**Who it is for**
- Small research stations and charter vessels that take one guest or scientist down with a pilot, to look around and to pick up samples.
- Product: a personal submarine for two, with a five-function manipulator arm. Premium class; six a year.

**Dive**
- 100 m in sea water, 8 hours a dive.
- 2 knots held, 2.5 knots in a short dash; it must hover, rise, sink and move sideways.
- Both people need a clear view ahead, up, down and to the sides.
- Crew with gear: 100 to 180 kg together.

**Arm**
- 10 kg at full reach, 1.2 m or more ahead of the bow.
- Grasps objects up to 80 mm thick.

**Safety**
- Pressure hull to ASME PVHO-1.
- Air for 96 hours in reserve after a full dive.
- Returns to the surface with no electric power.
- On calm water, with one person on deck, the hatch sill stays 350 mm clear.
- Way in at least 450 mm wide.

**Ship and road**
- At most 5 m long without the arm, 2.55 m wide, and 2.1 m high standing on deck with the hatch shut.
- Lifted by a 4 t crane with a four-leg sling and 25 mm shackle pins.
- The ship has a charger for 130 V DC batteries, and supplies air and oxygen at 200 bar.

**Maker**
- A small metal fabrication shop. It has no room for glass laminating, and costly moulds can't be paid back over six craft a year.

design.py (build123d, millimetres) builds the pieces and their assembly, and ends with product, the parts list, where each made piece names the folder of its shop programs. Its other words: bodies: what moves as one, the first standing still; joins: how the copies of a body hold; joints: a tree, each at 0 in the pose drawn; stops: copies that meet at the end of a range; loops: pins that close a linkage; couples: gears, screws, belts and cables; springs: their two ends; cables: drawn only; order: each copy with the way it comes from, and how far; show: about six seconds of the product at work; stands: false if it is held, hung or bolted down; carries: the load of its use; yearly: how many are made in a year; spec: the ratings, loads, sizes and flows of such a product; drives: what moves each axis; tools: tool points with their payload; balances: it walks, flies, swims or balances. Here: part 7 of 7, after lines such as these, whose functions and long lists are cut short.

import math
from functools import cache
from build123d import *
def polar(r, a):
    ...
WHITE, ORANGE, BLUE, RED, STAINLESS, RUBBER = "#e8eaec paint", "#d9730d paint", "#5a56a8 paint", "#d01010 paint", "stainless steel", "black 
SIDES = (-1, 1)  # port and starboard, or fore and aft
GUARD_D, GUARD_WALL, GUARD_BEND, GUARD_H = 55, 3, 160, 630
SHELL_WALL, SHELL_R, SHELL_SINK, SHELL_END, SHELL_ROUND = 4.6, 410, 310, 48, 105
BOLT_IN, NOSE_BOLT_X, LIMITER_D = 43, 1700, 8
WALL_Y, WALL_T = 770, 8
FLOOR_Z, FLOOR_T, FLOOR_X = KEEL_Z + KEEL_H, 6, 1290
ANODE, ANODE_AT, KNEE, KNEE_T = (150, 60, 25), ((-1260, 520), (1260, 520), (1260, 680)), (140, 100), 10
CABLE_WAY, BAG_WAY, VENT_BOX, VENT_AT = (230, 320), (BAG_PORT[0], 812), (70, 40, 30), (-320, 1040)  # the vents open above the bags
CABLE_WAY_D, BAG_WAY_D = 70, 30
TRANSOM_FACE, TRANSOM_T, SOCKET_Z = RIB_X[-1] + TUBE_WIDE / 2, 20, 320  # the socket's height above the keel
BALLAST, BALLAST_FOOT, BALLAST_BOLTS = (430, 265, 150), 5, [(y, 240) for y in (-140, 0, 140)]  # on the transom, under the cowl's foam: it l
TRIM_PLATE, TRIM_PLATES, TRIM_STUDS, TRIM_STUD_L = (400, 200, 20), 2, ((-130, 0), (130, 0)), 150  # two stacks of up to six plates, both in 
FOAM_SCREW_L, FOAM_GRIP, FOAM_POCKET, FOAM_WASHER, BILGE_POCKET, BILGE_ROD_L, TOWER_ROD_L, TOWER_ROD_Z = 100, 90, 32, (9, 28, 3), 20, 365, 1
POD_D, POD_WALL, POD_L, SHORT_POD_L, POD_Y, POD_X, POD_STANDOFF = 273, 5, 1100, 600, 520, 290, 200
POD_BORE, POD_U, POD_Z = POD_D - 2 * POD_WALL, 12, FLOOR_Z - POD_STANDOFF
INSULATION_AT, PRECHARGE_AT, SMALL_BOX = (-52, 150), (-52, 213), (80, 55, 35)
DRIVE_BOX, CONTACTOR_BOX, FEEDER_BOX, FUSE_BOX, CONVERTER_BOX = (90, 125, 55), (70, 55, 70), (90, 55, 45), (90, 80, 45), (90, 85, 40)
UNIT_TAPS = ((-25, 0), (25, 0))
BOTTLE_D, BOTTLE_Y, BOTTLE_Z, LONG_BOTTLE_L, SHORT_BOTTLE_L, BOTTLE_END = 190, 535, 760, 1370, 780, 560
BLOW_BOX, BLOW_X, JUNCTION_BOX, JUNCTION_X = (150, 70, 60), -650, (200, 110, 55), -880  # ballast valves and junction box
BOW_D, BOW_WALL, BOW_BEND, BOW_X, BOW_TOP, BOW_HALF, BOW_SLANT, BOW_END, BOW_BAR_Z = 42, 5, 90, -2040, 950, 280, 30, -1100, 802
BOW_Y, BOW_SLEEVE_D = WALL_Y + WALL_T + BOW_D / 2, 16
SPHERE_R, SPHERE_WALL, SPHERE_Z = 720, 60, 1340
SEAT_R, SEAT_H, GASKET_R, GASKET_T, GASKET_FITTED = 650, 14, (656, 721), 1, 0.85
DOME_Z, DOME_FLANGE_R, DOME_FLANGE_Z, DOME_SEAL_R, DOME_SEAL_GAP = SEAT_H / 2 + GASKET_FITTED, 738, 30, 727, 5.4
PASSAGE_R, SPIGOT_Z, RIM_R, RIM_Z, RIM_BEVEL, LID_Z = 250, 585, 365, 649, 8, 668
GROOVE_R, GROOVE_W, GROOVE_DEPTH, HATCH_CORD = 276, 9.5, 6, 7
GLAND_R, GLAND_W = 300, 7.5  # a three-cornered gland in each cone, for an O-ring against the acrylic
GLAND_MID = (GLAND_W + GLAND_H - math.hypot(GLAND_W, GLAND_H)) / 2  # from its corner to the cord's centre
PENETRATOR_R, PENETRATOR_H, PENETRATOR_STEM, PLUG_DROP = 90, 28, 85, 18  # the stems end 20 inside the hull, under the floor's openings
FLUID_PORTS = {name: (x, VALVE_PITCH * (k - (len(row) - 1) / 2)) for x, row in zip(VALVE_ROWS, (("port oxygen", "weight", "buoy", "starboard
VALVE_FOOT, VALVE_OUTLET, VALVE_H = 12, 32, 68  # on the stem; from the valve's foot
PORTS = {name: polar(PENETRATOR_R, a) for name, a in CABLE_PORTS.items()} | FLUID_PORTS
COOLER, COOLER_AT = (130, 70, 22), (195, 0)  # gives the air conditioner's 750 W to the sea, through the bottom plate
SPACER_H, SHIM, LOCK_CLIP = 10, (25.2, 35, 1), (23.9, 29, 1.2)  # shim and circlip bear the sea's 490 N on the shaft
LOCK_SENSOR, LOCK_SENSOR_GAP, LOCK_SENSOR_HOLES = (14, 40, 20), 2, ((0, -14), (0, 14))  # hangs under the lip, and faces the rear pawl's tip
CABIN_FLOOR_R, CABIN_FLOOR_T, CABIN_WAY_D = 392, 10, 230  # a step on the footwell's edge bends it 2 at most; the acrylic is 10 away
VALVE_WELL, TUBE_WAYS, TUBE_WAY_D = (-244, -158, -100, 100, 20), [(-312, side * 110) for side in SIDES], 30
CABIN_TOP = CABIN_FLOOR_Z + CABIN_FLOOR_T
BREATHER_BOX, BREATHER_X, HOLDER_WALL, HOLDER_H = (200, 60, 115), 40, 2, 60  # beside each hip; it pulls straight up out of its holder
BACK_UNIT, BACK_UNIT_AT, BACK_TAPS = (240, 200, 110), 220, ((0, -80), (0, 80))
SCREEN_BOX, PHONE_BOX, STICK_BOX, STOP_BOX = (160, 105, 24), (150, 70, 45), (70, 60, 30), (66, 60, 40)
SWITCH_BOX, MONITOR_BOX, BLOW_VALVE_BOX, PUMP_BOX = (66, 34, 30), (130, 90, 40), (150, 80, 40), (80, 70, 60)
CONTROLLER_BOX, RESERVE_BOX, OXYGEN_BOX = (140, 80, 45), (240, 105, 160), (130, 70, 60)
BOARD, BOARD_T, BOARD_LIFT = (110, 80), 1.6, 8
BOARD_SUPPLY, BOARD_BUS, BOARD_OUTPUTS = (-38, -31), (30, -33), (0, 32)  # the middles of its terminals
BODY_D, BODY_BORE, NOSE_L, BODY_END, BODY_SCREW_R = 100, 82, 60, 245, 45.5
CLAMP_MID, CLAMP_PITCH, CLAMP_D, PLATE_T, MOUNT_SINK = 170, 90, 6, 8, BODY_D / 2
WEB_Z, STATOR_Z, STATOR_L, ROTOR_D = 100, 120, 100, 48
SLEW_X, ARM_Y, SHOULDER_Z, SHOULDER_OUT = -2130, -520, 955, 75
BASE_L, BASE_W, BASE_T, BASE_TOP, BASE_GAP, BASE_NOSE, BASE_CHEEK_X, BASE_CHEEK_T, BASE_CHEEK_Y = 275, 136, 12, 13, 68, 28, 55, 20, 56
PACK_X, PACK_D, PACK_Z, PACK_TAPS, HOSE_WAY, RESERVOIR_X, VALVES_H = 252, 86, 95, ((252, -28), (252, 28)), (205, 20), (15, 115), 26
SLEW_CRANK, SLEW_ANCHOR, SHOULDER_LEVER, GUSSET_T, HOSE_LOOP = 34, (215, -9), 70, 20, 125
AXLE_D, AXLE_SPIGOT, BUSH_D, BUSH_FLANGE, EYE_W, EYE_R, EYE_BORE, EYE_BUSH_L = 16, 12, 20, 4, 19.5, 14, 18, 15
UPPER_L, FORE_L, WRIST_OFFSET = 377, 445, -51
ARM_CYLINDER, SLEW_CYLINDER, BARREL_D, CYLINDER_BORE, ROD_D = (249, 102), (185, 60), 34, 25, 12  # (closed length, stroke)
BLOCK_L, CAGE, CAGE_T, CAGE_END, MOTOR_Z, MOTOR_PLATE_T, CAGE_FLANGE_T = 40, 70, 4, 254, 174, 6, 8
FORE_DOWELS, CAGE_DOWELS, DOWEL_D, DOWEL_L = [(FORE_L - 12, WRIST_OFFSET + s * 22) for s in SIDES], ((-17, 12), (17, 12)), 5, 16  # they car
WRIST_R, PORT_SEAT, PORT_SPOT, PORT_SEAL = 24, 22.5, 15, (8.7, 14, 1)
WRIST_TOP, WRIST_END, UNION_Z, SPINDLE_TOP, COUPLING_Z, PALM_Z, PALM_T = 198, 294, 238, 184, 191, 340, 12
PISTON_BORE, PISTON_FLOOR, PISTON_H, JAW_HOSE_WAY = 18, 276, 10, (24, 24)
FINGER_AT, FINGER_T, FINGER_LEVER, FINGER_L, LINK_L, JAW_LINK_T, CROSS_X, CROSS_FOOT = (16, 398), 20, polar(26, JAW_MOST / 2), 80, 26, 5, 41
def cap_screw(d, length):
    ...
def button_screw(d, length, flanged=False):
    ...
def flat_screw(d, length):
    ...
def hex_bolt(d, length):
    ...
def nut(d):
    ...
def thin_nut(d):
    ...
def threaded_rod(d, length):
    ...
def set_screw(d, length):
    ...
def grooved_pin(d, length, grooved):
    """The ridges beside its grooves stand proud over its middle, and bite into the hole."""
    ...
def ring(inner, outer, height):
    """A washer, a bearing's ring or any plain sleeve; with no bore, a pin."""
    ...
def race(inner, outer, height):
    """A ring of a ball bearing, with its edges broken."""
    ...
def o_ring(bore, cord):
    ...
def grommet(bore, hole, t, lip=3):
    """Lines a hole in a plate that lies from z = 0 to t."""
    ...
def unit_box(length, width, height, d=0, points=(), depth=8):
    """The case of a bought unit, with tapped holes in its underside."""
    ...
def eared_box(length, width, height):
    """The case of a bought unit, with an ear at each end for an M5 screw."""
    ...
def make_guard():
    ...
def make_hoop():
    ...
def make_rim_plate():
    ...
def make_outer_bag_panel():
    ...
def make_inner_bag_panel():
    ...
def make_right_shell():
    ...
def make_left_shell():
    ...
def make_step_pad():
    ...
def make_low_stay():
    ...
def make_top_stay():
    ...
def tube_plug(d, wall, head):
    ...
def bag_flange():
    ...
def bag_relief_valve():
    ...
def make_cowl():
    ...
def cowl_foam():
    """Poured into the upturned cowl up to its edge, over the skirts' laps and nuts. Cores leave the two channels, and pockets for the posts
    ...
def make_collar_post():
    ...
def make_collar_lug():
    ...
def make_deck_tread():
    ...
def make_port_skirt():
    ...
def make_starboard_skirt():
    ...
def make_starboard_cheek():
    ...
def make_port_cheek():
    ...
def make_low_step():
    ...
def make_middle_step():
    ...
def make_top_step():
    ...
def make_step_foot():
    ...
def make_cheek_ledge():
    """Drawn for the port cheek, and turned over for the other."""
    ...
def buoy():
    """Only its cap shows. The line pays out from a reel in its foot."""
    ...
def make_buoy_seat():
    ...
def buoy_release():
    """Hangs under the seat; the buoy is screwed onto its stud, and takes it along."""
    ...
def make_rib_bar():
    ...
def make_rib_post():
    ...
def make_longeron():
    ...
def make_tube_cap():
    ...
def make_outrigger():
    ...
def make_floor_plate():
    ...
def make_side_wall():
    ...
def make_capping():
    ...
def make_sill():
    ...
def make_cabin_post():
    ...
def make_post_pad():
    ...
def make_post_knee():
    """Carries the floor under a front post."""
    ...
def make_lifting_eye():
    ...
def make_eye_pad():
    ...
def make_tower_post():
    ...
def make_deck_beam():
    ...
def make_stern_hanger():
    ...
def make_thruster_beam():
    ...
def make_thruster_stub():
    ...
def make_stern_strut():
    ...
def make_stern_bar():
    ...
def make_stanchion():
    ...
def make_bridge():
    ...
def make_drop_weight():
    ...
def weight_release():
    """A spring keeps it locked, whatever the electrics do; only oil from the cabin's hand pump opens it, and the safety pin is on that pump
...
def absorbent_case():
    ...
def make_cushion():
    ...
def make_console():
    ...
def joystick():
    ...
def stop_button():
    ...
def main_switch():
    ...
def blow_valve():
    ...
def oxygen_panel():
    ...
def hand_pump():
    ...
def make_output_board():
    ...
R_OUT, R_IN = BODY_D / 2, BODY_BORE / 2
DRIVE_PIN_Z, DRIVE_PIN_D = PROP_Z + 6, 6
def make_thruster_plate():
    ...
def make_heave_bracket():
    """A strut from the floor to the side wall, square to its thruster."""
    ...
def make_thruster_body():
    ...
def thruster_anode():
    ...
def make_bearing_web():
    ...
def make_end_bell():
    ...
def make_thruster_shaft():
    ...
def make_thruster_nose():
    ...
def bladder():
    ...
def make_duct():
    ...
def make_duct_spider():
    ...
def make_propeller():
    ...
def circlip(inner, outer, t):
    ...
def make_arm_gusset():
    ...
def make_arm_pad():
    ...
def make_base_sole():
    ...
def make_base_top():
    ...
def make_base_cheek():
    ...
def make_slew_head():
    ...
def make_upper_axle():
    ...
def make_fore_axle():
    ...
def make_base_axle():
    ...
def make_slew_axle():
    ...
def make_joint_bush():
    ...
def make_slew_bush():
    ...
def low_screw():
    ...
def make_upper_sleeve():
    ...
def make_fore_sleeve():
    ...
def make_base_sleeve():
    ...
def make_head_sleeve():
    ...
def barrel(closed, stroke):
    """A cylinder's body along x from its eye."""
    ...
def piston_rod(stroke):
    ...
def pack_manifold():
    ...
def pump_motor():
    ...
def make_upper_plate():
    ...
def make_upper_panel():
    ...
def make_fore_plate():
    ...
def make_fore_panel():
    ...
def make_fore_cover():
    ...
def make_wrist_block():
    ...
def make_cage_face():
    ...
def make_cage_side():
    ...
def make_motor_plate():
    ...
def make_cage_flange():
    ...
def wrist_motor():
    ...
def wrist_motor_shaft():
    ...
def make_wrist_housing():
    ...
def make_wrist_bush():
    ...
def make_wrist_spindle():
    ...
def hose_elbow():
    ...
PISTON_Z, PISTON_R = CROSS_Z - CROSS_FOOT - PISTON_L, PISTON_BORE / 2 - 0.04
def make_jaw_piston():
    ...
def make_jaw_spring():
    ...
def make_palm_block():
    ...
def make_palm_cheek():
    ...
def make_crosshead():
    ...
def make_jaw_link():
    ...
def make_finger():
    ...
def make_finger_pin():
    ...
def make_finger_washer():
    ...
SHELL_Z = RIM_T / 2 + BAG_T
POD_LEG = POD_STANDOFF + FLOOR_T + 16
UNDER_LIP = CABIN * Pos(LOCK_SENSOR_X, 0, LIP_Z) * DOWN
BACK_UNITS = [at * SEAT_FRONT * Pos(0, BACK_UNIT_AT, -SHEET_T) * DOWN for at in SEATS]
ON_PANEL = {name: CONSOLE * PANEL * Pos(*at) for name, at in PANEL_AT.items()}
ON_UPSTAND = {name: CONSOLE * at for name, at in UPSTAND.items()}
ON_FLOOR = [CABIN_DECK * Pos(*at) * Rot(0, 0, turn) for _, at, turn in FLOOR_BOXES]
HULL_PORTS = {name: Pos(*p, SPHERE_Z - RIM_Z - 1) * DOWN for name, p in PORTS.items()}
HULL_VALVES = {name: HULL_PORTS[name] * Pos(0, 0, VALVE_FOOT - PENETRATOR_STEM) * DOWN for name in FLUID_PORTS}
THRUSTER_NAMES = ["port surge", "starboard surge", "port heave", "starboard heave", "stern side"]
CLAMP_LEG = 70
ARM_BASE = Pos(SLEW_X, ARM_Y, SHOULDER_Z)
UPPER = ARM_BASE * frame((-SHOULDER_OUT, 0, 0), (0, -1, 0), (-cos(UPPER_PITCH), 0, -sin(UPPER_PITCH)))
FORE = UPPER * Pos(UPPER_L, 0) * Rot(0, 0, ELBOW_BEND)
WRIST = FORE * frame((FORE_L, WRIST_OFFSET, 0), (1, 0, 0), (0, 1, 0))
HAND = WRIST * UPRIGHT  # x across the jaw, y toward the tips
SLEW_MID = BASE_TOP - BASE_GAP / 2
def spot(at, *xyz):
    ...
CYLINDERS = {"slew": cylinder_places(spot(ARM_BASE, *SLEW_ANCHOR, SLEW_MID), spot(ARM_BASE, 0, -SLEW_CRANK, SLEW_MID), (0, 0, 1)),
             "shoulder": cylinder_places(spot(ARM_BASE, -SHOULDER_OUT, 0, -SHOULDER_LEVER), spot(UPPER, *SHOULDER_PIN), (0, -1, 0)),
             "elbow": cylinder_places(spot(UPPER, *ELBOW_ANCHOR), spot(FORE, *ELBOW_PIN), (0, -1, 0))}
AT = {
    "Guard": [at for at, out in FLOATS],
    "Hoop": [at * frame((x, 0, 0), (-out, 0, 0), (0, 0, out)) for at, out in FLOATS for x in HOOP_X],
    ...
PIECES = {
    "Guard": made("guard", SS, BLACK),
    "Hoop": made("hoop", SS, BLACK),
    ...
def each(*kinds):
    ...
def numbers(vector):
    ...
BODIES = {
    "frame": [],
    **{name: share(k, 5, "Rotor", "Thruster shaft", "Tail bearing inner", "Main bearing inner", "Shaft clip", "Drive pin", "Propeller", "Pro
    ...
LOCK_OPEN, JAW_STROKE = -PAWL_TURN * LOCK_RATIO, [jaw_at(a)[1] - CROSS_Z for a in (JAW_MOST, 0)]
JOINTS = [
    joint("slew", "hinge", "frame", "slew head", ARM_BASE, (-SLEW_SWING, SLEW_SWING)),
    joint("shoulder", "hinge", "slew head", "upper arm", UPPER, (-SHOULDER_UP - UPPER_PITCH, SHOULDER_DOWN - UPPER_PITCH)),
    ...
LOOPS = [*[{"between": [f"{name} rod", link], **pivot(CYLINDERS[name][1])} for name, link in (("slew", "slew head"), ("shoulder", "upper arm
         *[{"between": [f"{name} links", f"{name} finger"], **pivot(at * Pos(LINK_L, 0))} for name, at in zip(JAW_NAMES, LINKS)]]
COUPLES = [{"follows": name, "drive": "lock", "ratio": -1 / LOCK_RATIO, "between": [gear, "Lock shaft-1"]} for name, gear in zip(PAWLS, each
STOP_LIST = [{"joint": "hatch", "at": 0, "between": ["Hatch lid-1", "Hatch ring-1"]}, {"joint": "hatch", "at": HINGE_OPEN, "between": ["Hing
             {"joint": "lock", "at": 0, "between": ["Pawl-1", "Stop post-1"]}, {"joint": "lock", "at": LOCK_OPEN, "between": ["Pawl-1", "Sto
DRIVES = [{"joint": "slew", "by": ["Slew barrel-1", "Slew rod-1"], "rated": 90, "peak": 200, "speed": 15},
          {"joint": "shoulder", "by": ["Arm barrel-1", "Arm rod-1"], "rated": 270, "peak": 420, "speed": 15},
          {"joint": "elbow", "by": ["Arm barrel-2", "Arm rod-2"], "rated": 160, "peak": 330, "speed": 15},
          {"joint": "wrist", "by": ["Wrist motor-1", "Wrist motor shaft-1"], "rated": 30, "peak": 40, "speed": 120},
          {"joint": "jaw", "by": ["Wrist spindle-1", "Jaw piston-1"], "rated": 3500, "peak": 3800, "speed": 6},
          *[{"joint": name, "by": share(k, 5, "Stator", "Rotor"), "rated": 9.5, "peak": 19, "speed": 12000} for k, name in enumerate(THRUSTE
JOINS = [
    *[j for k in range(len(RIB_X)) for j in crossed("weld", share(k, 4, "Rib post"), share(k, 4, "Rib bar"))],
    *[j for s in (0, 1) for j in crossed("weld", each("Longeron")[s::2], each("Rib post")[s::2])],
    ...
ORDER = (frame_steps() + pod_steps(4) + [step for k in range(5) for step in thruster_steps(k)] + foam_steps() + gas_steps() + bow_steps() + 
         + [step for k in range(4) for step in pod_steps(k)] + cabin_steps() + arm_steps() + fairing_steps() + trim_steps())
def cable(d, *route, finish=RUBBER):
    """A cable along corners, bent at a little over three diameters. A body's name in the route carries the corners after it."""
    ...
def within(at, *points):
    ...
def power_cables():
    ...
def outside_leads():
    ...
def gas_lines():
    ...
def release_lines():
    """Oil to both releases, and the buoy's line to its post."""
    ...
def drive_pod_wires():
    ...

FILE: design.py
def cabin_wires():
    def inboard(port, high):
        """Up from a penetrator's stem, through the floor's opening."""
        return spot(HULL_PORTS[port], 0, 0, -PENETRATOR_STEM), (*PORTS[port], CABIN_TOP + high)

    def terminal(k, at, dx=0, high=40):
        return within(AT["Output board"][k], (at[0] + dx, at[1], high), (at[0] + dx, at[1], BOARD_T + 2))

    def controller(*points):
        return within(ON_FLOOR[0], *points)

    def beside(at, box, side, lane):
        """From the level of a unit's side, beside the console, into it."""
        tip = max(within(at, *[(s * box[0] / 2, 0, box[2] / 2) for s in SIDES]), key=lambda p: side * p.Y)
        return (tip.X, side * lane, tip.Z), tip

    end, face, top = CONTROLLER_BOX[0] / 2, CONTROLLER_BOX[1] / 2, CONTROLLER_BOX[2]
    runs = [cable(12, *inboard("supply", 24), *controller((50, face, 24))), cable(8, *inboard("lamps", 26), *controller((-60, face, 26)))]
    runs += [cable(6, *inboard(port, high), *controller((dx, face + 35, high), (dx, face, high))) for port, dx, high in (("control", 25, 33), ("data", -30, 33))]
    runs += [cable(6, *inboard(f"board {k + 1}", BOARD_LIFT + 44), *terminal(k, BOARD_OUTPUTS, 0, 44)) for k in (0, 1)]
    runs += [cable(4, *controller(*[(40 * k - 20 * j - 10, 20, z) for z in (top, 62 + 5 * j)]), *terminal(k, at, 1.9 * j, 54 + 5 * j)) for k in (0, 1) for j, at in enumerate((BOARD_SUPPLY, BOARD_BUS))]
    units = [(ON_UPSTAND["monitor"], MONITOR_BOX, -1), (ON_UPSTAND["switch"], SWITCH_BOX, -1), (ON_PANEL["stick"], STICK_BOX, -1), (ON_PANEL["phone"], PHONE_BOX, -1), (ON_PANEL["screen"], SCREEN_BOX, -1), (ON_PANEL["stop"], STOP_BOX, 1)]
    for k, (at, box, side) in enumerate(units):
        lane, start = 104 + 5 * k, controller((-end, 25 - 10 * k, 36), (-end - 110, 25 - 10 * k, 36))
        level, tip = beside(at, box, side, lane)
        across = [(-140, -100, CABIN_TOP + 66), (-140, lane, CABIN_TOP + 66)] * (side > 0)
        runs.append(cable(4, *start, *across, (-285, side * lane, CABIN_TOP + 36), (-285, side * lane, level[2] - 20 * (k > 1)), level, tip))
    battery = spot(ON_FLOOR[1], -60, RESERVE_BOX[1] / 2, 20)
    runs.append(cable(6, *controller((end, 25, 20), (end + 60, 25, 20)), (battery.X - 50, battery.Y, battery.Z), battery))
    for k, at in enumerate(BACK_UNITS):
        tip, bend = within(at, (0, BACK_UNIT[1] / 2, 40), (0, BACK_UNIT[1] / 2 + 160, 40))
        runs.append(cable(5, *controller((end, 30 * k - 25, 34), (end + 85, 30 * k - 25, 34)), *[(190, bend.Y, CABIN_TOP + 34)] * k, bend, tip))
    meridian = [(x, 0, SPHERE_Z + z) for x, z in (polar(SEAT_R - 3, a) for a in range(60, -50, -10))]  # the lock sensor's lead, in stick-on clips down the back of the cabin, in front of the steps
    runs.append(cable(4, spot(UNDER_LIP, LOCK_SENSOR[0] / 2, 0, LOCK_SENSOR[2] / 2), *meridian, *controller((end + 315, 65, 60), (end + 195, -10, 12), (end, -10, 12))))
    for side, way in zip(SIDES, TUBE_WAYS):
        tip, bend = within(BACK_UNITS[1], (-side * 40, BACK_UNIT[1] / 2, 40), (-side * 40, BACK_UNIT[1] / 2 + 140, 40))
        cold = SPHERE_Z - SPIGOT_Z + COOLER[2] / 2
        runs.append(cable(8, (COOLER_AT[0] - COOLER[1] / 2, side * 8, cold), (100, side * 8, cold), (100, side * 8, CABIN_TOP + 56), (200, side * 8, CABIN_TOP + 56), bend, tip))  # glycol
        oxygen, air, oil = (("port oxygen", "air in", "weight"), ("starboard oxygen", "air out", "buoy"))[side > 0]
        for port, unit, box, dx, dy, rise in [(oxygen, "oxygen", OXYGEN_BOX, 4.5, 4.5, 0), (air, "blow", BLOW_VALVE_BOX, 4.5, -4.5, 0), (oil, "pump", PUMP_BOX, -4.5, 4.5, 0)] + [("sea", "blow", BLOW_VALVE_BOX, -4.5, -4.5, 20)] * (side > 0):
            start, out = within(HULL_VALVES[port], (-16, 0, VALVE_OUTLET), (-max(36, FLUID_PORTS[port][0] + 262 + abs(85 - abs(FLUID_PORTS[port][1])) / 2), 0, VALVE_OUTLET))
            x, y, (level, end) = way[0] + dx, way[1] + side * dy, beside(ON_UPSTAND[unit], box, side, abs(way[1]) + dy)
            last = [level, end] if unit == "pump" else [(x, end.Y, end.Z + rise)]
            runs.append(cable(6, start, out, (x, y, out.Z), (x, y, end.Z + rise), *last, finish=STAINLESS))
    return runs


def arm_hoses():
    """Microbore hoses from the valve block: two down to the slew cylinder, seven in a loop over the slew axis into the upper arm.
    The loop is 300 long, and its ends are 195 apart at the most."""
    hoses, valves, side = [], BASE_TOP + BASE_T + 14, BARREL_D / 2
    for dy, x in ((-5, 60), (5, 135)):
        way = HOSE_WAY[0] + dy, HOSE_WAY[1] + dy
        hoses.append(cable(4, *within(ARM_BASE, (185, way[1], valves), (*way, valves), (*way, SLEW_MID + dy)), "slew barrel", *within(CYLINDERS["slew"][0], (x, -side - 18, dy), (x, -side, 0))))
    over = lambda y: ["frame", *within(ARM_BASE, (40, y, valves), (0, y, valves)), "slew head", *within(ARM_BASE, (0, y, HOSE_LOOP), (-SHOULDER_OUT, y, HOSE_LOOP)), "upper arm", *within(UPPER, (-10, -52, -y), (42, -26, -y))]
    for name, s, inside, ports in (("shoulder", 1, [(55, 25)], (85, 195)), ("elbow", -1, [(56, 2)], (85, 195))):
        for lane, x in zip((33, 41), ports):
            hoses.append(cable(4, *over(-s * lane), *within(UPPER, *[(*p, s * lane) for p in inside]), f"{name} barrel", *within(CYLINDERS[name][0], (x, 0, s * lane), (x, 0, s * side))))
    for k, (lane, x, y) in enumerate(((22, -4.5, 3), (-24, 0, -5), (27, 4.5, 3))):
        way = [*over(-lane), *within(UPPER, (62, 6, lane), (330, -4, lane), (372, -28, lane)), "forearm", *within(FORE, (34, -32, lane), (330, WRIST_OFFSET, lane / 2)), *within(WRIST, (x, y, -45))]
        end = [(x, y, MOTOR_Z - 104)] if k < 2 else [(x, y, 28), (*JAW_HOSE_WAY, 60), (*JAW_HOSE_WAY, 192), (28.5, 22, UNION_Z), (28.5, 5.5, UNION_Z)]
        hoses.append(cable(4, *way, *within(WRIST, *end)))
    return hoses


CABLES = power_cables() + outside_leads() + gas_lines() + release_lines() + drive_pod_wires() + cabin_wires() + arm_hoses()

if __name__ == "__main__":
    assembly = Compound(children=[
        *[at * make_guard() for at in AT["Guard"]],  # Guard
        *[at * make_hoop() for at in AT["Hoop"]],  # Hoop
        *[at * make_rim_plate() for at in AT["Rim plate"]],  # Rim plate
        *[at * make_low_stay() for at in AT["Low stay"]],  # Low stay
        *[at * make_top_stay() for at in AT["Top stay"]],  # Top stay
        *[at * hex_bolt(10, 25) for at in AT["Stay bolt"]],  # Stay bolt
        *[at * tube_plug(GUARD_D, GUARD_WALL, 14) for at in AT["Guard plug"]],  # Guard plug
        *[at * make_outer_bag_panel() for at in AT["Outer bag panel"]],  # Outer bag panel
        *[at * make_inner_bag_panel() for at in AT["Inner bag panel"]],  # Inner bag panel
        *[at * bag_flange() for at in AT["Bag flange"]],  # Bag flange
        *[at * bag_relief_valve() for at in AT["Bag relief valve"]],  # Bag relief valve
        *[at * make_right_shell() for at in AT["Right shell"]],  # Right shell
        *[at * make_left_shell() for at in AT["Left shell"]],  # Left shell
        *[at * ring(6.2, LIMITER_D, 2 * (SHELL_Z + SHELL_WALL)) for at in AT["Shell sleeve"]],  # Shell sleeve
        *[at * button_screw(6, 25) for at in AT["Shell screw"]],  # Shell screw
        *[at * nut(6) for at in AT["Shell nut"]],  # Shell nut
        *[at * make_step_pad() for at in AT["Step pad"]],  # Step pad
        *[at * make_cowl() for at in AT["Cowl"]],  # Cowl
        *[at * flat_screw(6, 16) for at in AT["Deck screw"]],  # Deck screw
        *[at * make_deck_tread() for at in AT["Deck tread"]],  # Deck tread
        *[at * cowl_foam() for at in AT["Cowl foam"]],  # Cowl foam
        *[at * make_collar_lug() for at in AT["Collar lug"]],  # Collar lug
        *[at * make_collar_post() for at in AT["Collar post"]],  # Collar post
        *[at * ring(11, 34, 3) for at in AT["Collar washer"]],  # Collar washer
        *[at * cap_screw(10, 25) for at in AT["Collar screw"]],  # Collar screw
        *[at * make_port_skirt() for at in AT["Port skirt"]],  # Port skirt
        *[at * make_starboard_skirt() for at in AT["Starboard skirt"]],  # Starboard skirt
        *[at * button_screw(5, 16) for at in AT["Skirt screw"]],  # Skirt screw
        *[at * nut(5) for at in AT["Skirt nut"]],  # Skirt nut
        *[at * buoy() for at in AT["Buoy"]],  # Buoy
        *[at * buoy_release() for at in AT["Buoy release"]],  # Buoy release
        *[at * flat_screw(6, 20) for at in AT["Buoy screw"]],  # Buoy screw
        *[at * make_port_cheek() for at in AT["Port cheek"]],  # Port cheek
        *[at * make_starboard_cheek() for at in AT["Starboard cheek"]],  # Starboard cheek
        *[at * make_low_step() for at in AT["Low step"]],  # Low step
        *[at * make_middle_step() for at in AT["Middle step"]],  # Middle step
        *[at * make_top_step() for at in AT["Top step"]],  # Top step
        *[at * make_step_foot() for at in AT["Step foot"]],  # Step foot
        *[at * make_cheek_ledge() for at in AT["Cheek ledge"]],  # Cheek ledge
        *[at * cap_screw(10, 30) for at in AT["Foot screw"]],  # Foot screw
        *[at * make_rib_bar() for at in AT["Rib bar"]],  # Rib bar
        *[at * make_rib_post() for at in AT["Rib post"]],  # Rib post
        *[at * make_longeron() for at in AT["Longeron"]],  # Longeron
        *[at * make_tube_cap() for at in AT["Tube cap"]],  # Tube cap
        *[at * make_outrigger() for at in AT["Outrigger"]],  # Outrigger
        *[at * make_floor_plate() for at in AT["Floor plate"]],  # Floor plate
        *[at * make_side_wall() for at in AT["Side wall"]],  # Side wall
        *[at * make_capping() for at in AT["Capping"]],  # Capping
        *[at * make_sill() for at in AT["Sill"]],  # Sill
        *[at * make_cabin_post() for at in AT["Cabin post"]],  # Cabin post
        *[at * make_post_pad() for at in AT["Post pad"]],  # Post pad
        *[at * make_post_knee() for at in AT["Post knee"]],  # Post knee
        *[at * make_eye_pad() for at in AT["Eye pad"]],  # Eye pad
        *[at * make_lifting_eye() for at in AT["Lifting eye"]],  # Lifting eye
        *[at * make_tower_post() for at in AT["Tower post"]],  # Tower post
        *[at * make_buoy_seat() for at in AT["Buoy seat"]],  # Buoy seat
        *[at * make_deck_beam() for at in AT["Deck beam"]],  # Deck beam
        *[at * make_stern_hanger() for at in AT["Stern hanger"]],  # Stern hanger
        *[at * make_thruster_beam() for at in AT["Thruster beam"]],  # Thruster beam
        *[at * make_stern_strut() for at in AT["Stern strut"]],  # Stern strut
        *[at * make_stern_bar() for at in AT["Stern bar"]],  # Stern bar
        *[at * make_stanchion() for at in AT["Stanchion"]],  # Stanchion
        *[at * make_thruster_stub() for at in AT["Thruster stub"]],  # Thruster stub
        *[at * make_thruster_plate() for at in AT["Thruster plate"]],  # Thruster plate
        *[at * make_heave_bracket() for at in AT["Heave bracket"]],  # Heave bracket
        *[at * make_saddle() for at in AT["Saddle"]],  # Saddle
        *[at * make_bottle_chock() for at in AT["Bottle chock"]],  # Bottle chock
        *[at * make_neck_fork() for at in AT["Neck fork"]],  # Neck fork
        *[at * make_bridge() for at in AT["Bridge"]],  # Bridge
        *[at * make_tank_cradle() for at in AT["Tank cradle"]],  # Tank cradle
        *[at * make_transom() for at in AT["Transom"]],  # Transom
        *[at * make_ballast() for at in AT["Ballast"]],  # Ballast
        *[at * hex_bolt(12, BALLAST[2] + TRANSOM_T) for at in AT["Ballast bolt"]],  # Ballast bolt
        *[at * make_trim_seat() for at in AT["Trim seat"]],  # Trim seat
        *[at * threaded_rod(12, TRIM_STUD_L) for at in AT["Trim stud"]],  # Trim stud
        *[at * make_trim_plate() for at in AT["Trim plate"]],  # Trim plate
        *[at * nut(12) for at in AT["Trim nut"]],  # Trim nut
        *[at * charging_socket() for at in AT["Charging socket"]],  # Charging socket
        *[at * cap_screw(6, 20) for at in AT["Socket screw"]],  # Socket screw
        *[at * make_drop_weight() for at in AT["Drop weight"]],  # Drop weight
        *[at * weight_release() for at in AT["Weight release"]],  # Weight release
        *[at * cap_screw(10, 30) for at in AT["Release screw"]],  # Release screw
        *[at * make_pod_tube() for at in AT["Pod tube"]],  # Pod tube
        *[at * make_short_pod_tube() for at in AT["Short pod tube"]],  # Short pod tube
        *[at * make_tank_tube() for at in AT["Tank tube"]],  # Tank tube
        *[at * weld_socket() for at in AT["Tank socket"]],  # Tank socket
        *[at * trim_valve() for at in AT["Trim valve"]],  # Trim valve
        *[at * make_pod_dome() for at in AT["Pod dome"]],  # Pod dome
        *[at * make_seam_band() for at in AT["Seam band"]],  # Seam band
        *[at * make_pod_flange() for at in AT["Pod flange"]],  # Pod flange
        *[at * make_cell_pod_cap() for at in AT["Cell pod cap"]],  # Cell pod cap
        *[at * make_drive_pod_cap() for at in AT["Drive pod cap"]],  # Drive pod cap
        *[at * o_ring(2 * SPIGOT_R - 6.2, CAP_CORD) for at in AT["Cap seal"]],  # Cap seal
        *[at * cap_screw(8, 35) for at in AT["Cap screw"]],  # Cap screw
        *[at * cell_module() for at in AT["Cell module"]],  # Cell module
        *[at * cap_screw(6, 12) for at in AT["Key screw"]],  # Key screw
        *[at * o_ring(2 * MODULE_R - 10, 8) for at in AT["Module ring"]],  # Module ring
        *[at * module_pad() for at in AT["Module pad"]],  # Module pad
        *[at * connector() for at in AT["Pod connector"]],  # Pod connector
        *[at * pod_relief_valve() for at in AT["Pod relief valve"]],  # Pod relief valve
        *[at * u_bolt(POD_D, POD_U, POD_LEG) for at in AT["Pod U-bolt"]],  # Pod U-bolt
        *[at * nut(12) for at in AT["Pod nut"]],  # Pod nut
        *[at * make_drive_tray() for at in AT["Drive tray"]],  # Drive tray
        *[at * make_tray_shoe() for at in AT["Tray shoe"]],  # Tray shoe
        *[at * flat_screw(4, 12) for at in AT["Shoe screw"]],  # Shoe screw
        *[at * cap_screw(6, 12) for at in AT["Tray screw"]],  # Tray screw
        *[at * unit_box(*DRIVE_BOX, 4, UNIT_TAPS) for at in AT["Thruster drive"]],  # Thruster drive
        *[at * unit_box(*CONTACTOR_BOX, 4, UNIT_TAPS) for at in AT["Contactor"]],  # Contactor
        *[at * unit_box(*FEEDER_BOX, 4, UNIT_TAPS) for at in AT["Feeder fuses"]],  # Feeder fuses
        *[at * unit_box(*FUSE_BOX, 4, UNIT_TAPS) for at in AT["Fuse block"]],  # Fuse block
        *[at * unit_box(*CONVERTER_BOX, 4, UNIT_TAPS) for at in AT["Converter"]],  # Converter
        *[at * unit_box(*SMALL_BOX, 4, UNIT_TAPS) for at in AT["Insulation monitor"]],  # Insulation monitor
        *[at * unit_box(*SMALL_BOX, 4, UNIT_TAPS) for at in AT["Precharge unit"]],  # Precharge unit
        *[at * cap_screw(4, 10) for at in AT["Unit screw"]],  # Unit screw
        *[at * bottle(LONG_BOTTLE_L) for at in AT["Long air bottle"]],  # Long air bottle
        *[at * bottle(SHORT_BOTTLE_L) for at in AT["Short air bottle"]],  # Short air bottle
        *[at * bottle(SHORT_BOTTLE_L) for at in AT["Oxygen bottle"]],  # Oxygen bottle
        *[at * pressure_sender() for at in AT["Pressure sender"]],  # Pressure sender
        *[at * make_bottle_strap() for at in AT["Bottle strap"]],  # Bottle strap
        *[at * cap_screw(8, 20) for at in AT["Strap bolt"]],  # Strap bolt
        *[at * nut(8) for at in AT["Strap nut"]],  # Strap nut
        *[at * cap_screw(6, 16) for at in AT["Lug bolt"]],  # Lug bolt
        *[at * nut(6) for at in AT["Lug nut"]],  # Lug nut
        *[at * unit_box(*BLOW_BOX, 6, UNIT_TAPS, 12) for at in AT["Ballast valve block"]],  # Ballast valve block
        *[at * unit_box(*JUNCTION_BOX, 6, UNIT_TAPS, 12) for at in AT["Junction box"]],  # Junction box
        *[at * transducer() for at in AT["Transducer"]],  # Transducer
        *[at * unit_box(*ANODE, 6, UNIT_TAPS, 12) for at in AT["Anode"]],  # Anode
        *[at * unit_box(*VENT_BOX, 6, UNIT_TAPS, 12) for at in AT["Vent outlet"]],  # Vent outlet
        *[at * grommet(CABLE_WAY_D - 5, CABLE_WAY_D, FLOOR_T) for at in AT["Floor grommet"]],  # Floor grommet
        *[at * grommet(BAG_WAY_D - 5, BAG_WAY_D, WALL_T) for at in AT["Wall grommet"]],  # Wall grommet
        *[at * cap_screw(6, 16) for at in AT["Wall screw"]],  # Wall screw
        *[at * cap_screw(6, 16) for at in AT["Valve block screw"]],  # Valve block screw
        *[at * foam_block("flank") for at in AT["Flank block"]],  # Flank block
        *[at * foam_block("chine") for at in AT["Chine block"]],  # Chine block
        *[at * foam_block("wing") for at in AT["Wing block"]],  # Wing block
        *[at * foam_block("bilge") for at in AT["Bilge block"]],  # Bilge block
        *[at * foam_block("keel") for at in AT["Keel block"]],  # Keel block
        *[at * foam_block("tower") for at in AT["Tower block"]],  # Tower block
        *[at * foam_block("stern") for at in AT["Stern block"]],  # Stern block
        *[at * ring(*FOAM_WASHER) for at in AT["Foam washer"]],  # Foam washer
        *[at * cap_screw(8, FOAM_SCREW_L) for at in AT["Foam screw"]],  # Foam screw
        *[at * threaded_rod(8, BILGE_ROD_L) for at in AT["Bilge rod"]],  # Bilge rod
        *[at * threaded_rod(8, TOWER_ROD_L) for at in AT["Tower rod"]],  # Tower rod
        *[at * nut(8) for at in AT["Foam nut"]],  # Foam nut
        *[at * make_bow_hoop() for at in AT["Bow hoop"]],  # Bow hoop
        *[at * tube_plug(BOW_D, BOW_WALL, 5) for at in AT["Tube plug"]],  # Tube plug
        *[at * make_bow_bar() for at in AT["Bow bar"]],  # Bow bar
        *[at * make_camera_pad() for at in AT["Camera pad"]],  # Camera pad
        *[at * make_sonar_bracket() for at in AT["Sonar bracket"]],  # Sonar bracket
        *[at * ring(10.5, BOW_SLEEVE_D - 0.1, BOW_D) for at in AT["Bow sleeve"]],  # Bow sleeve
        *[at * hex_bolt(10, 65) for at in AT["Bow bolt"]],  # Bow bolt
        *[at * nut(10) for at in AT["Bow nut"]],  # Bow nut
        *[at * lamp() for at in AT["Lamp"]],  # Lamp
        *[at * ring(0, 62, 4) for at in AT["Lamp lens"]],  # Lamp lens
        *[at * ring(6.4, 18, 1.6) for at in AT["Lamp washer"]],  # Lamp washer
        *[at * cap_screw(6, 20) for at in AT["Collar lamp screw"]],  # Collar lamp screw
        *[at * cap_screw(6, 55) for at in AT["Bow lamp screw"]],  # Bow lamp screw
        *[at * pan_and_tilt() for at in AT["Pan and tilt head"]],  # Pan and tilt head
        *[at * camera() for at in AT["Camera"]],  # Camera
        *[at * sonar() for at in AT["Sonar"]],  # Sonar
        *[at * cap_screw(6, 14) for at in AT["Sensor screw"]],  # Sensor screw
        *[at * hemisphere() for at in AT["Hemisphere"]],  # Hemisphere
        *[at * make_seat_ring() for at in AT["Seat ring"]],  # Seat ring
        *[at * make_upper_ring() for at in AT["Upper ring"]],  # Upper ring
        *[at * make_lower_ring() for at in AT["Lower ring"]],  # Lower ring
        *[at * make_equator_gasket() for at in AT["Equator gasket"]],  # Equator gasket
        *[at * o_ring(2 * DOME_SEAL_R - GROOVE_W, HATCH_CORD) for at in AT["Dome seal"]],  # Dome seal
        *[at * make_flange_pad() for at in AT["Flange pad"]],  # Flange pad
        *[at * flat_screw(10, 70) for at in AT["Ring screw"]],  # Ring screw
        *[at * hex_bolt(12, 30) for at in AT["Post bolt"]],  # Post bolt
        *[at * make_hatch_ring() for at in AT["Hatch ring"]],  # Hatch ring
        *[at * make_bottom_plate() for at in AT["Bottom plate"]],  # Bottom plate
        *[at * o_ring(2 * (GLAND_R + GLAND_MID) - HATCH_CORD, HATCH_CORD) for at in AT["Cone seal"]],  # Cone seal
        *[at * make_retainer() for at in AT["Retainer"]],  # Retainer
        *[at * make_retainer_gasket() for at in AT["Retainer gasket"]],  # Retainer gasket
        *[at * flat_screw(8, 25) for at in AT["Retainer screw"]],  # Retainer screw
        *[at * hull_penetrator() for at in AT["Penetrator"]],  # Penetrator
        *[at * hull_penetrator() for at in AT["Gas penetrator"]],  # Gas penetrator
        *[at * hull_valve() for at in AT["Hull valve"]],  # Hull valve
        *[at * hull_anode() for at in AT["Hull anode"]],  # Hull anode
        *[at * flat_screw(6, 20) for at in AT["Anode screw"]],  # Anode screw
        *[at * eared_box(*COOLER) for at in AT["Cold plate"]],  # Cold plate
        *[at * o_ring(2 * GROOVE_R - GROOVE_W, HATCH_CORD) for at in AT["Hatch seal"]],  # Hatch seal
        *[at * make_hinge_lug() for at in AT["Hinge lug"]],  # Hinge lug
        *[at * make_hinge_stop() for at in AT["Hinge stop"]],  # Hinge stop
        *[at * flat_screw(6, 30) for at in AT["Lug screw"]],  # Lug screw
        *[at * ring(17, 30, 3) for at in AT["Hinge washer"]],  # Hinge washer
        *[at * shoulder_screw() for at in AT["Hinge screw"]],  # Hinge screw
        *[at * make_hatch_lid() for at in AT["Hatch lid"]],  # Hatch lid
        *[at * cabin_valve() for at in AT["Cabin valve"]],  # Cabin valve
        *[at * make_hinge_arm() for at in AT["Hinge arm"]],  # Hinge arm
        *[at * flat_screw(8, 40) for at in AT["Hinge arm screw"]],  # Hinge arm screw
        *[at * balancer_foot() for at in AT["Balancer foot"]],  # Balancer foot
        *[at * balancer_leaf() for at in AT["Balancer leaf"]],  # Balancer leaf
        *[at * flat_screw(8, 20) for at in AT["Balancer screw"]],  # Balancer screw
        *[at * flat_screw(8, 30) for at in AT["Balancer foot screw"]],  # Balancer foot screw
        *[at * make_hatch_handle() for at in AT["Hatch handle"]],  # Hatch handle
        *[at * flat_screw(6, 40) for at in AT["Handle screw"]],  # Handle screw
        *[at * make_gear_stud() for at in AT["Gear stud"]],  # Gear stud
        *[at * ring(11, 34, 3) for at in AT["Stud washer"]],  # Stud washer
        *[at * button_screw(10, 20) for at in AT["Stud screw"]],  # Stud screw
        *[at * make_stop_post() for at in AT["Stop post"]],  # Stop post
        *[at * make_lock_shaft() for at in AT["Lock shaft"]],  # Lock shaft
        *[at * o_ring(2 * LOCK_R - 3.8, 2.5) for at in AT["Lock seal"]],  # Lock seal
        *[at * make_wheel_spacer() for at in AT["Wheel spacer"]],  # Wheel spacer
        *[at * ring(*SHIM) for at in AT["Lock shim"]],  # Lock shim
        *[at * circlip(*LOCK_CLIP) for at in AT["Lock clip"]],  # Lock clip
        *[at * make_handwheel() for at in AT["Handwheel"]],  # Handwheel
        *[at * ring(9, 28, 3) for at in AT["Wheel washer"]],  # Wheel washer
        *[at * button_screw(8, 16) for at in AT["Wheel screw"]],  # Wheel screw
        *[at * make_lock_gear() for at in AT["Lock gear"]],  # Lock gear
        *[at * make_pawl() for at in AT["Pawl"]],  # Pawl
        *[at * make_pawl_bush() for at in AT["Pawl bush"]],  # Pawl bush
        *[at * flat_screw(6, 25) for at in AT["Pawl screw"]],  # Pawl screw
        *[at * thrust_screw() for at in AT["Thrust screw"]],  # Thrust screw
        *[at * thin_nut(10) for at in AT["Thrust nut"]],  # Thrust nut
        *[at * lock_sensor() for at in AT["Lock sensor"]],  # Lock sensor
        *[at * cap_screw(3, 25) for at in AT["Lock sensor screw"]],  # Lock sensor screw
        *[at * make_floor_leg() for at in AT["Floor leg"]],  # Floor leg
        *[at * make_cabin_floor() for at in AT["Cabin floor"]],  # Cabin floor
        *[at * grommet(CABIN_WAY_D - 5, CABIN_WAY_D, CABIN_FLOOR_T) for at in AT["Cabin grommet"]],  # Cabin grommet
        *[at * floor_trim() for at in AT["Floor trim"]],  # Floor trim
        *[at * well_trim() for at in AT["Well trim"]],  # Well trim
        *[at * grommet(TUBE_WAY_D - 5, TUBE_WAY_D, CABIN_FLOOR_T) for at in AT["Tube grommet"]],  # Tube grommet
        *[at * cap_screw(8, 90) for at in AT["Floor screw"]],  # Floor screw
        *[at * make_pedestal() for at in AT["Pedestal"]],  # Pedestal
        *[at * make_console() for at in AT["Console"]],  # Console
        *[at * button_screw(5, 10) for at in AT["Furniture screw"]],  # Furniture screw
        *[at * make_seat_pan() for at in AT["Seat pan"]],  # Seat pan
        *[at * flat_screw(5, 10) for at in AT["Seat screw"]],  # Seat screw
        *[at * make_cushion() for at in AT["Cushion"]],  # Cushion
        *[at * unit_box(*BACK_UNIT, 5, BACK_TAPS) for at in AT["Scrubber"]],  # Scrubber
        *[at * unit_box(*BACK_UNIT, 5, BACK_TAPS) for at in AT["Air conditioner"]],  # Air conditioner
        *[at * absorbent_case() for at in AT["Absorbent case"]],  # Absorbent case
        *[at * flat_screw(5, 10) for at in AT["Back screw"]],  # Back screw
        *[at * unit_box(*SCREEN_BOX, 4, UNIT_TAPS) for at in AT["Touch screen"]],  # Touch screen
        *[at * joystick() for at in AT["Joystick"]],  # Joystick
        *[at * stop_button() for at in AT["Stop button"]],  # Stop button
        *[at * unit_box(*MONITOR_BOX, 4, UNIT_TAPS) for at in AT["Gas monitor"]],  # Gas monitor
        *[at * unit_box(*PHONE_BOX, 4, UNIT_TAPS) for at in AT["Telephone"]],  # Telephone
        *[at * main_switch() for at in AT["Main switch"]],  # Main switch
        *[at * blow_valve() for at in AT["Blow valve"]],  # Blow valve
        *[at * hand_pump() for at in AT["Hand pump"]],  # Hand pump
        *[at * unit_box(*BREATHER_BOX) for at in AT["Breathing set"]],  # Breathing set
        *[at * breather_holder() for at in AT["Breather holder"]],  # Breather holder
        *[at * flat_screw(5, 12) for at in AT["Holder screw"]],  # Holder screw
        *[at * eared_box(*CONTROLLER_BOX) for at in AT["Controller"]],  # Controller
        *[at * eared_box(*RESERVE_BOX) for at in AT["Reserve battery"]],  # Reserve battery
        *[at * oxygen_panel() for at in AT["Oxygen panel"]],  # Oxygen panel
        *[at * cap_screw(4, 10) for at in AT["Panel screw"]],  # Panel screw
        *[at * flat_screw(4, 12) for at in AT["Pump screw"]],  # Pump screw
        *[at * button_screw(5, 10) for at in AT["Oxygen panel screw"]],  # Oxygen panel screw
        *[at * cap_screw(5, 12) for at in AT["Ear screw"]],  # Ear screw
        *[at * make_output_board() for at in AT["Output board"]],  # Output board
        *[at * ring(3.2, 6, BOARD_LIFT) for at in AT["Board spacer"]],  # Board spacer
        *[at * cap_screw(3, 14) for at in AT["Board screw"]],  # Board screw
        *[at * make_thruster_body() for at in AT["Thruster body"]],  # Thruster body
        *[at * make_bearing_web() for at in AT["Bearing web"]],  # Bearing web
        *[at * make_end_bell() for at in AT["End bell"]],  # End bell
        *[at * make_thruster_nose() for at in AT["Thruster nose"]],  # Thruster nose
        *[at * bladder() for at in AT["Bladder"]],  # Bladder
        *[at * cap_screw(4, 20) for at in AT["Nose screw"]],  # Nose screw
        *[at * ring(ROTOR_D + 2, BODY_BORE - 0.06, STATOR_L) for at in AT["Stator"]],  # Stator
        *[at * ring(20.04, ROTOR_D, STATOR_L - 10) for at in AT["Rotor"]],  # Rotor
        *[at * make_thruster_shaft() for at in AT["Thruster shaft"]],  # Thruster shaft
        *[at * race(21, 32, 9) for at in AT["Tail bearing outer"]],  # Tail bearing outer
        *[at * race(15, 20.4, 9) for at in AT["Tail bearing inner"]],  # Tail bearing inner
        *[at * race(28.6, 35, 20) for at in AT["Main bearing outer"]],  # Main bearing outer
        *[at * race(17, 28.2, 20) for at in AT["Main bearing inner"]],  # Main bearing inner
        *[at * circlip(31, 37, 1.5) for at in AT["Bore clip"]],  # Bore clip
        *[at * circlip(16.2, 21, 1) for at in AT["Shaft clip"]],  # Shaft clip
        *[at * race(17, 30, 7) for at in AT["Shaft seal"]],  # Shaft seal
        *[at * o_ring(2 * R_IN - 4.7, 3) for at in AT["Bell seal"]],  # Bell seal
        *[at * make_duct_spider() for at in AT["Duct spider"]],  # Duct spider
        *[at * make_duct() for at in AT["Duct"]],  # Duct
        *[at * ring(4.3, 9, 0.8) for at in AT["Bell washer"]],  # Bell washer
        *[at * cap_screw(4, 25) for at in AT["Bell screw"]],  # Bell screw
        *[at * set_screw(8, 8) for at in AT["Fill plug"]],  # Fill plug
        *[at * thruster_anode() for at in AT["Thruster anode"]],  # Thruster anode
        *[at * flat_screw(5, 16) for at in AT["Thruster anode screw"]],  # Thruster anode screw
        *[at * grooved_pin(DRIVE_PIN_D, 40, 13) for at in AT["Drive pin"]],  # Drive pin
        *[at * make_propeller() for at in AT["Propeller"]],  # Propeller
        *[at * ring(13, 24, 2.5) for at in AT["Propeller washer"]],  # Propeller washer
        *[at * nut(12) for at in AT["Propeller nut"]],  # Propeller nut
        *[at * connector() for at in AT["Thruster connector"]],  # Thruster connector
        *[at * u_bolt(BODY_D, CLAMP_D, CLAMP_LEG) for at in AT["Thruster U-bolt"]],  # Thruster U-bolt
        *[at * nut(CLAMP_D) for at in AT["Thruster nut"]],  # Thruster nut
        *[at * make_arm_gusset() for at in AT["Arm gusset"]],  # Arm gusset
        *[at * make_arm_pad() for at in AT["Arm pad"]],  # Arm pad
        *[at * ring(10.5, 20, 2) for at in AT["Arm washer"]],  # Arm washer
        *[at * cap_screw(10, 25) for at in AT["Arm bolt"]],  # Arm bolt
        *[at * make_base_sole() for at in AT["Base sole"]],  # Base sole
        *[at * make_base_top() for at in AT["Base top"]],  # Base top
        *[at * make_base_cheek() for at in AT["Base cheek"]],  # Base cheek
        *[at * flat_screw(8, 25) for at in AT["Base screw"]],  # Base screw
        *[at * make_base_axle() for at in AT["Base axle"]],  # Base axle
        *[at * make_slew_axle() for at in AT["Slew axle"]],  # Slew axle
        *[at * button_screw(8, 16, True) for at in AT["Base axle screw"]],  # Base axle screw
        *[at * make_base_sleeve() for at in AT["Base sleeve"]],  # Base sleeve
        *[at * pack_manifold() for at in AT["Valve manifold"]],  # Valve manifold
        *[at * pump_motor() for at in AT["Pump motor"]],  # Pump motor
        *[at * cap_screw(6, 25) for at in AT["Pack screw"]],  # Pack screw
        *[at * barrel(*SLEW_CYLINDER) for at in AT["Slew barrel"]],  # Slew barrel
        *[at * piston_rod(SLEW_CYLINDER[1]) for at in AT["Slew rod"]],  # Slew rod
        *[at * make_slew_head() for at in AT["Slew head"]],  # Slew head
        *[at * ring(0, AXLE_D, 60) for at in AT["Crank pin"]],  # Crank pin
        *[at * ring(0, AXLE_D, 90) for at in AT["Clevis pin"]],  # Clevis pin
        *[at * set_screw(5, 10) for at in AT["Pin screw"]],  # Pin screw
        *[at * make_head_sleeve() for at in AT["Head sleeve"]],  # Head sleeve
        *[at * make_joint_bush() for at in AT["Joint bush"]],  # Joint bush
        *[at * make_slew_bush() for at in AT["Slew bush"]],  # Slew bush
        *[at * barrel(*ARM_CYLINDER) for at in AT["Arm barrel"]],  # Arm barrel
        *[at * piston_rod(ARM_CYLINDER[1]) for at in AT["Arm rod"]],  # Arm rod
        *[at * ring(AXLE_D + 0.04, EYE_BORE + 0.04, EYE_BUSH_L) for at in AT["Eye bush"]],  # Eye bush
        *[at * make_upper_plate() for at in AT["Upper plate"]],  # Upper plate
        *[at * make_upper_panel() for at in AT["Upper panel"]],  # Upper panel
        *[at * make_upper_axle() for at in AT["Upper axle"]],  # Upper axle
        *[at * button_screw(8, 16, True) for at in AT["Upper axle screw"]],  # Upper axle screw
        *[at * make_upper_sleeve() for at in AT["Upper sleeve"]],  # Upper sleeve
        *[at * make_fore_plate() for at in AT["Fore plate"]],  # Fore plate
        *[at * make_fore_panel() for at in AT["Fore panel"]],  # Fore panel
        *[at * make_fore_axle() for at in AT["Fore axle"]],  # Fore axle
        *[at * low_screw() for at in AT["Fore axle screw"]],  # Fore axle screw
        *[at * make_fore_sleeve() for at in AT["Fore sleeve"]],  # Fore sleeve
        *[at * make_fore_cover() for at in AT["Fore cover"]],  # Fore cover
        *[at * button_screw(4, 10) for at in AT["Cover screw"]],  # Cover screw
        *[at * make_wrist_block() for at in AT["Wrist block"]],  # Wrist block
        *[at * button_screw(6, 20) for at in AT["Block screw"]],  # Block screw
        *[at * make_cage_face() for at in AT["Cage face"]],  # Cage face
        *[at * make_cage_side() for at in AT["Cage side"]],  # Cage side
        *[at * make_motor_plate() for at in AT["Motor plate"]],  # Motor plate
        *[at * make_cage_flange() for at in AT["Cage flange"]],  # Cage flange
        *[at * button_screw(8, 16) for at in AT["Cage screw"]],  # Cage screw
        *[at * grooved_pin(DOWEL_D, DOWEL_L, DOWEL_L - 2) for at in AT["Wrist dowel"]],  # Wrist dowel
        *[at * grommet(4.2, 7, MOTOR_PLATE_T, 1.2) for at in AT["Hose grommet"]],  # Hose grommet
        *[at * wrist_motor() for at in AT["Wrist motor"]],  # Wrist motor
        *[at * wrist_motor_shaft() for at in AT["Wrist motor shaft"]],  # Wrist motor shaft
        *[at * cap_screw(6, 16) for at in AT["Motor screw"]],  # Motor screw
        *[at * make_wrist_housing() for at in AT["Wrist housing"]],  # Wrist housing
        *[at * cap_screw(4, 16) for at in AT["Wrist screw"]],  # Wrist screw
        *[at * hose_elbow() for at in AT["Jaw port"]],  # Jaw port
        *[at * ring(*PORT_SEAL) for at in AT["Port washer"]],  # Port washer
        *[at * make_wrist_bush() for at in AT["Wrist bush"]],  # Wrist bush
        *[at * make_wrist_spindle() for at in AT["Wrist spindle"]],  # Wrist spindle
        *[at * ring(*SHIM) for at in AT["Spindle shim"]],  # Spindle shim
        *[at * circlip(*LOCK_CLIP) for at in AT["Spindle clip"]],  # Spindle clip
        *[at * o_ring(21.2, 2.5) for at in AT["Union seal"]],  # Union seal
        *[at * grooved_pin(5, 24, 22) for at in AT["Coupling pin"]],  # Coupling pin
        *[at * make_jaw_piston() for at in AT["Jaw piston"]],  # Jaw piston
        *[at * o_ring(2 * PISTON_R - 3.8, 2.5) for at in AT["Piston seal"]],  # Piston seal
        *[at * make_jaw_spring() for at in AT["Jaw spring"]],  # Jaw spring
        *[at * make_palm_block() for at in AT["Palm block"]],  # Palm block
        *[at * flat_screw(4, 20) for at in AT["Palm screw"]],  # Palm screw
        *[at * make_palm_cheek() for at in AT["Palm cheek"]],  # Palm cheek
        *[at * button_screw(4, 12) for at in AT["Cheek screw"]],  # Cheek screw
        *[at * make_finger_pin() for at in AT["Finger pin"]],  # Finger pin
        *[at * make_finger_washer() for at in AT["Finger washer"]],  # Finger washer
        *[at * make_crosshead() for at in AT["Crosshead"]],  # Crosshead
        *[at * make_finger() for at in AT["Finger"]],  # Finger
        *[at * grooved_pin(6, 30, 10) for at in AT["Link pin"]],  # Link pin
        *[at * make_jaw_link() for at in AT["Jaw link"]],  # Jaw link
    ])

product = {
    "name": "Two-person acrylic submersible with manipulator",
    "yearly": 6,
    "pieces": PIECES,
    "bodies": BODIES,
    "joins": JOINS,
    "joints": JOINTS,
    "loops": LOOPS,
    "couples": COUPLES,
    "stops": STOP_LIST,
    "springs": [{"copy": "Jaw spring-1", "from": ["jaw piston", numbers(spot(WRIST, 0, 0, PISTON_Z + PISTON_H))], "to": ["hand", numbers(spot(WRIST, 0, 0, PALM_Z))]}],
    "drives": DRIVES,
    "tools": [{"on": "Finger-1", "at": numbers(spot(HAND, 0, FINGER_AT[1] + FINGER_L - 15, 0)), "payload_kg": 10}],
    "balances": True,
    "stands": False,
    "cables": CABLES,
    "order": ORDER,
    "show": [{"move": {"shoulder": -45, "elbow": -40, "jaw": JAW_STROKE[0], **dict.fromkeys(THRUSTER_NAMES, 900)}, "seconds": 1.5},
             {"move": {"slew": -35, "shoulder": -8, "elbow": -5, "wrist": 90, **dict.fromkeys(THRUSTER_NAMES, 1440)}, "seconds": 1.3},
             {"move": {"jaw": JAW_STROKE[1] / 2}, "light": True, "seconds": 0.6},
             {"move": {"slew": 35, "shoulder": -50, "elbow": 35, "wrist": -90, **dict.fromkeys(THRUSTER_NAMES, 2340)}, "seconds": 1.6},
             {"move": {"slew": 0, "shoulder": 0, "elbow": 0, "wrist": 0, "jaw": 0, **dict.fromkeys(THRUSTER_NAMES, 2880)}, "seconds": 1.2}],
    "carries": [{"on": [seat], "newtons": 1000} for seat in each("Seat pan")],
    "spec": {"grams": 3484000, "volts": 130, "run_hours": 8,
             "flows": [{"of": "oil", "bar": 160, "in": numbers(spot(WRIST, 20, 0, UNION_Z)), "out": numbers(spot(WRIST, 0, 0, PISTON_FLOOR - 2)), "bore": 1.5}]},
}
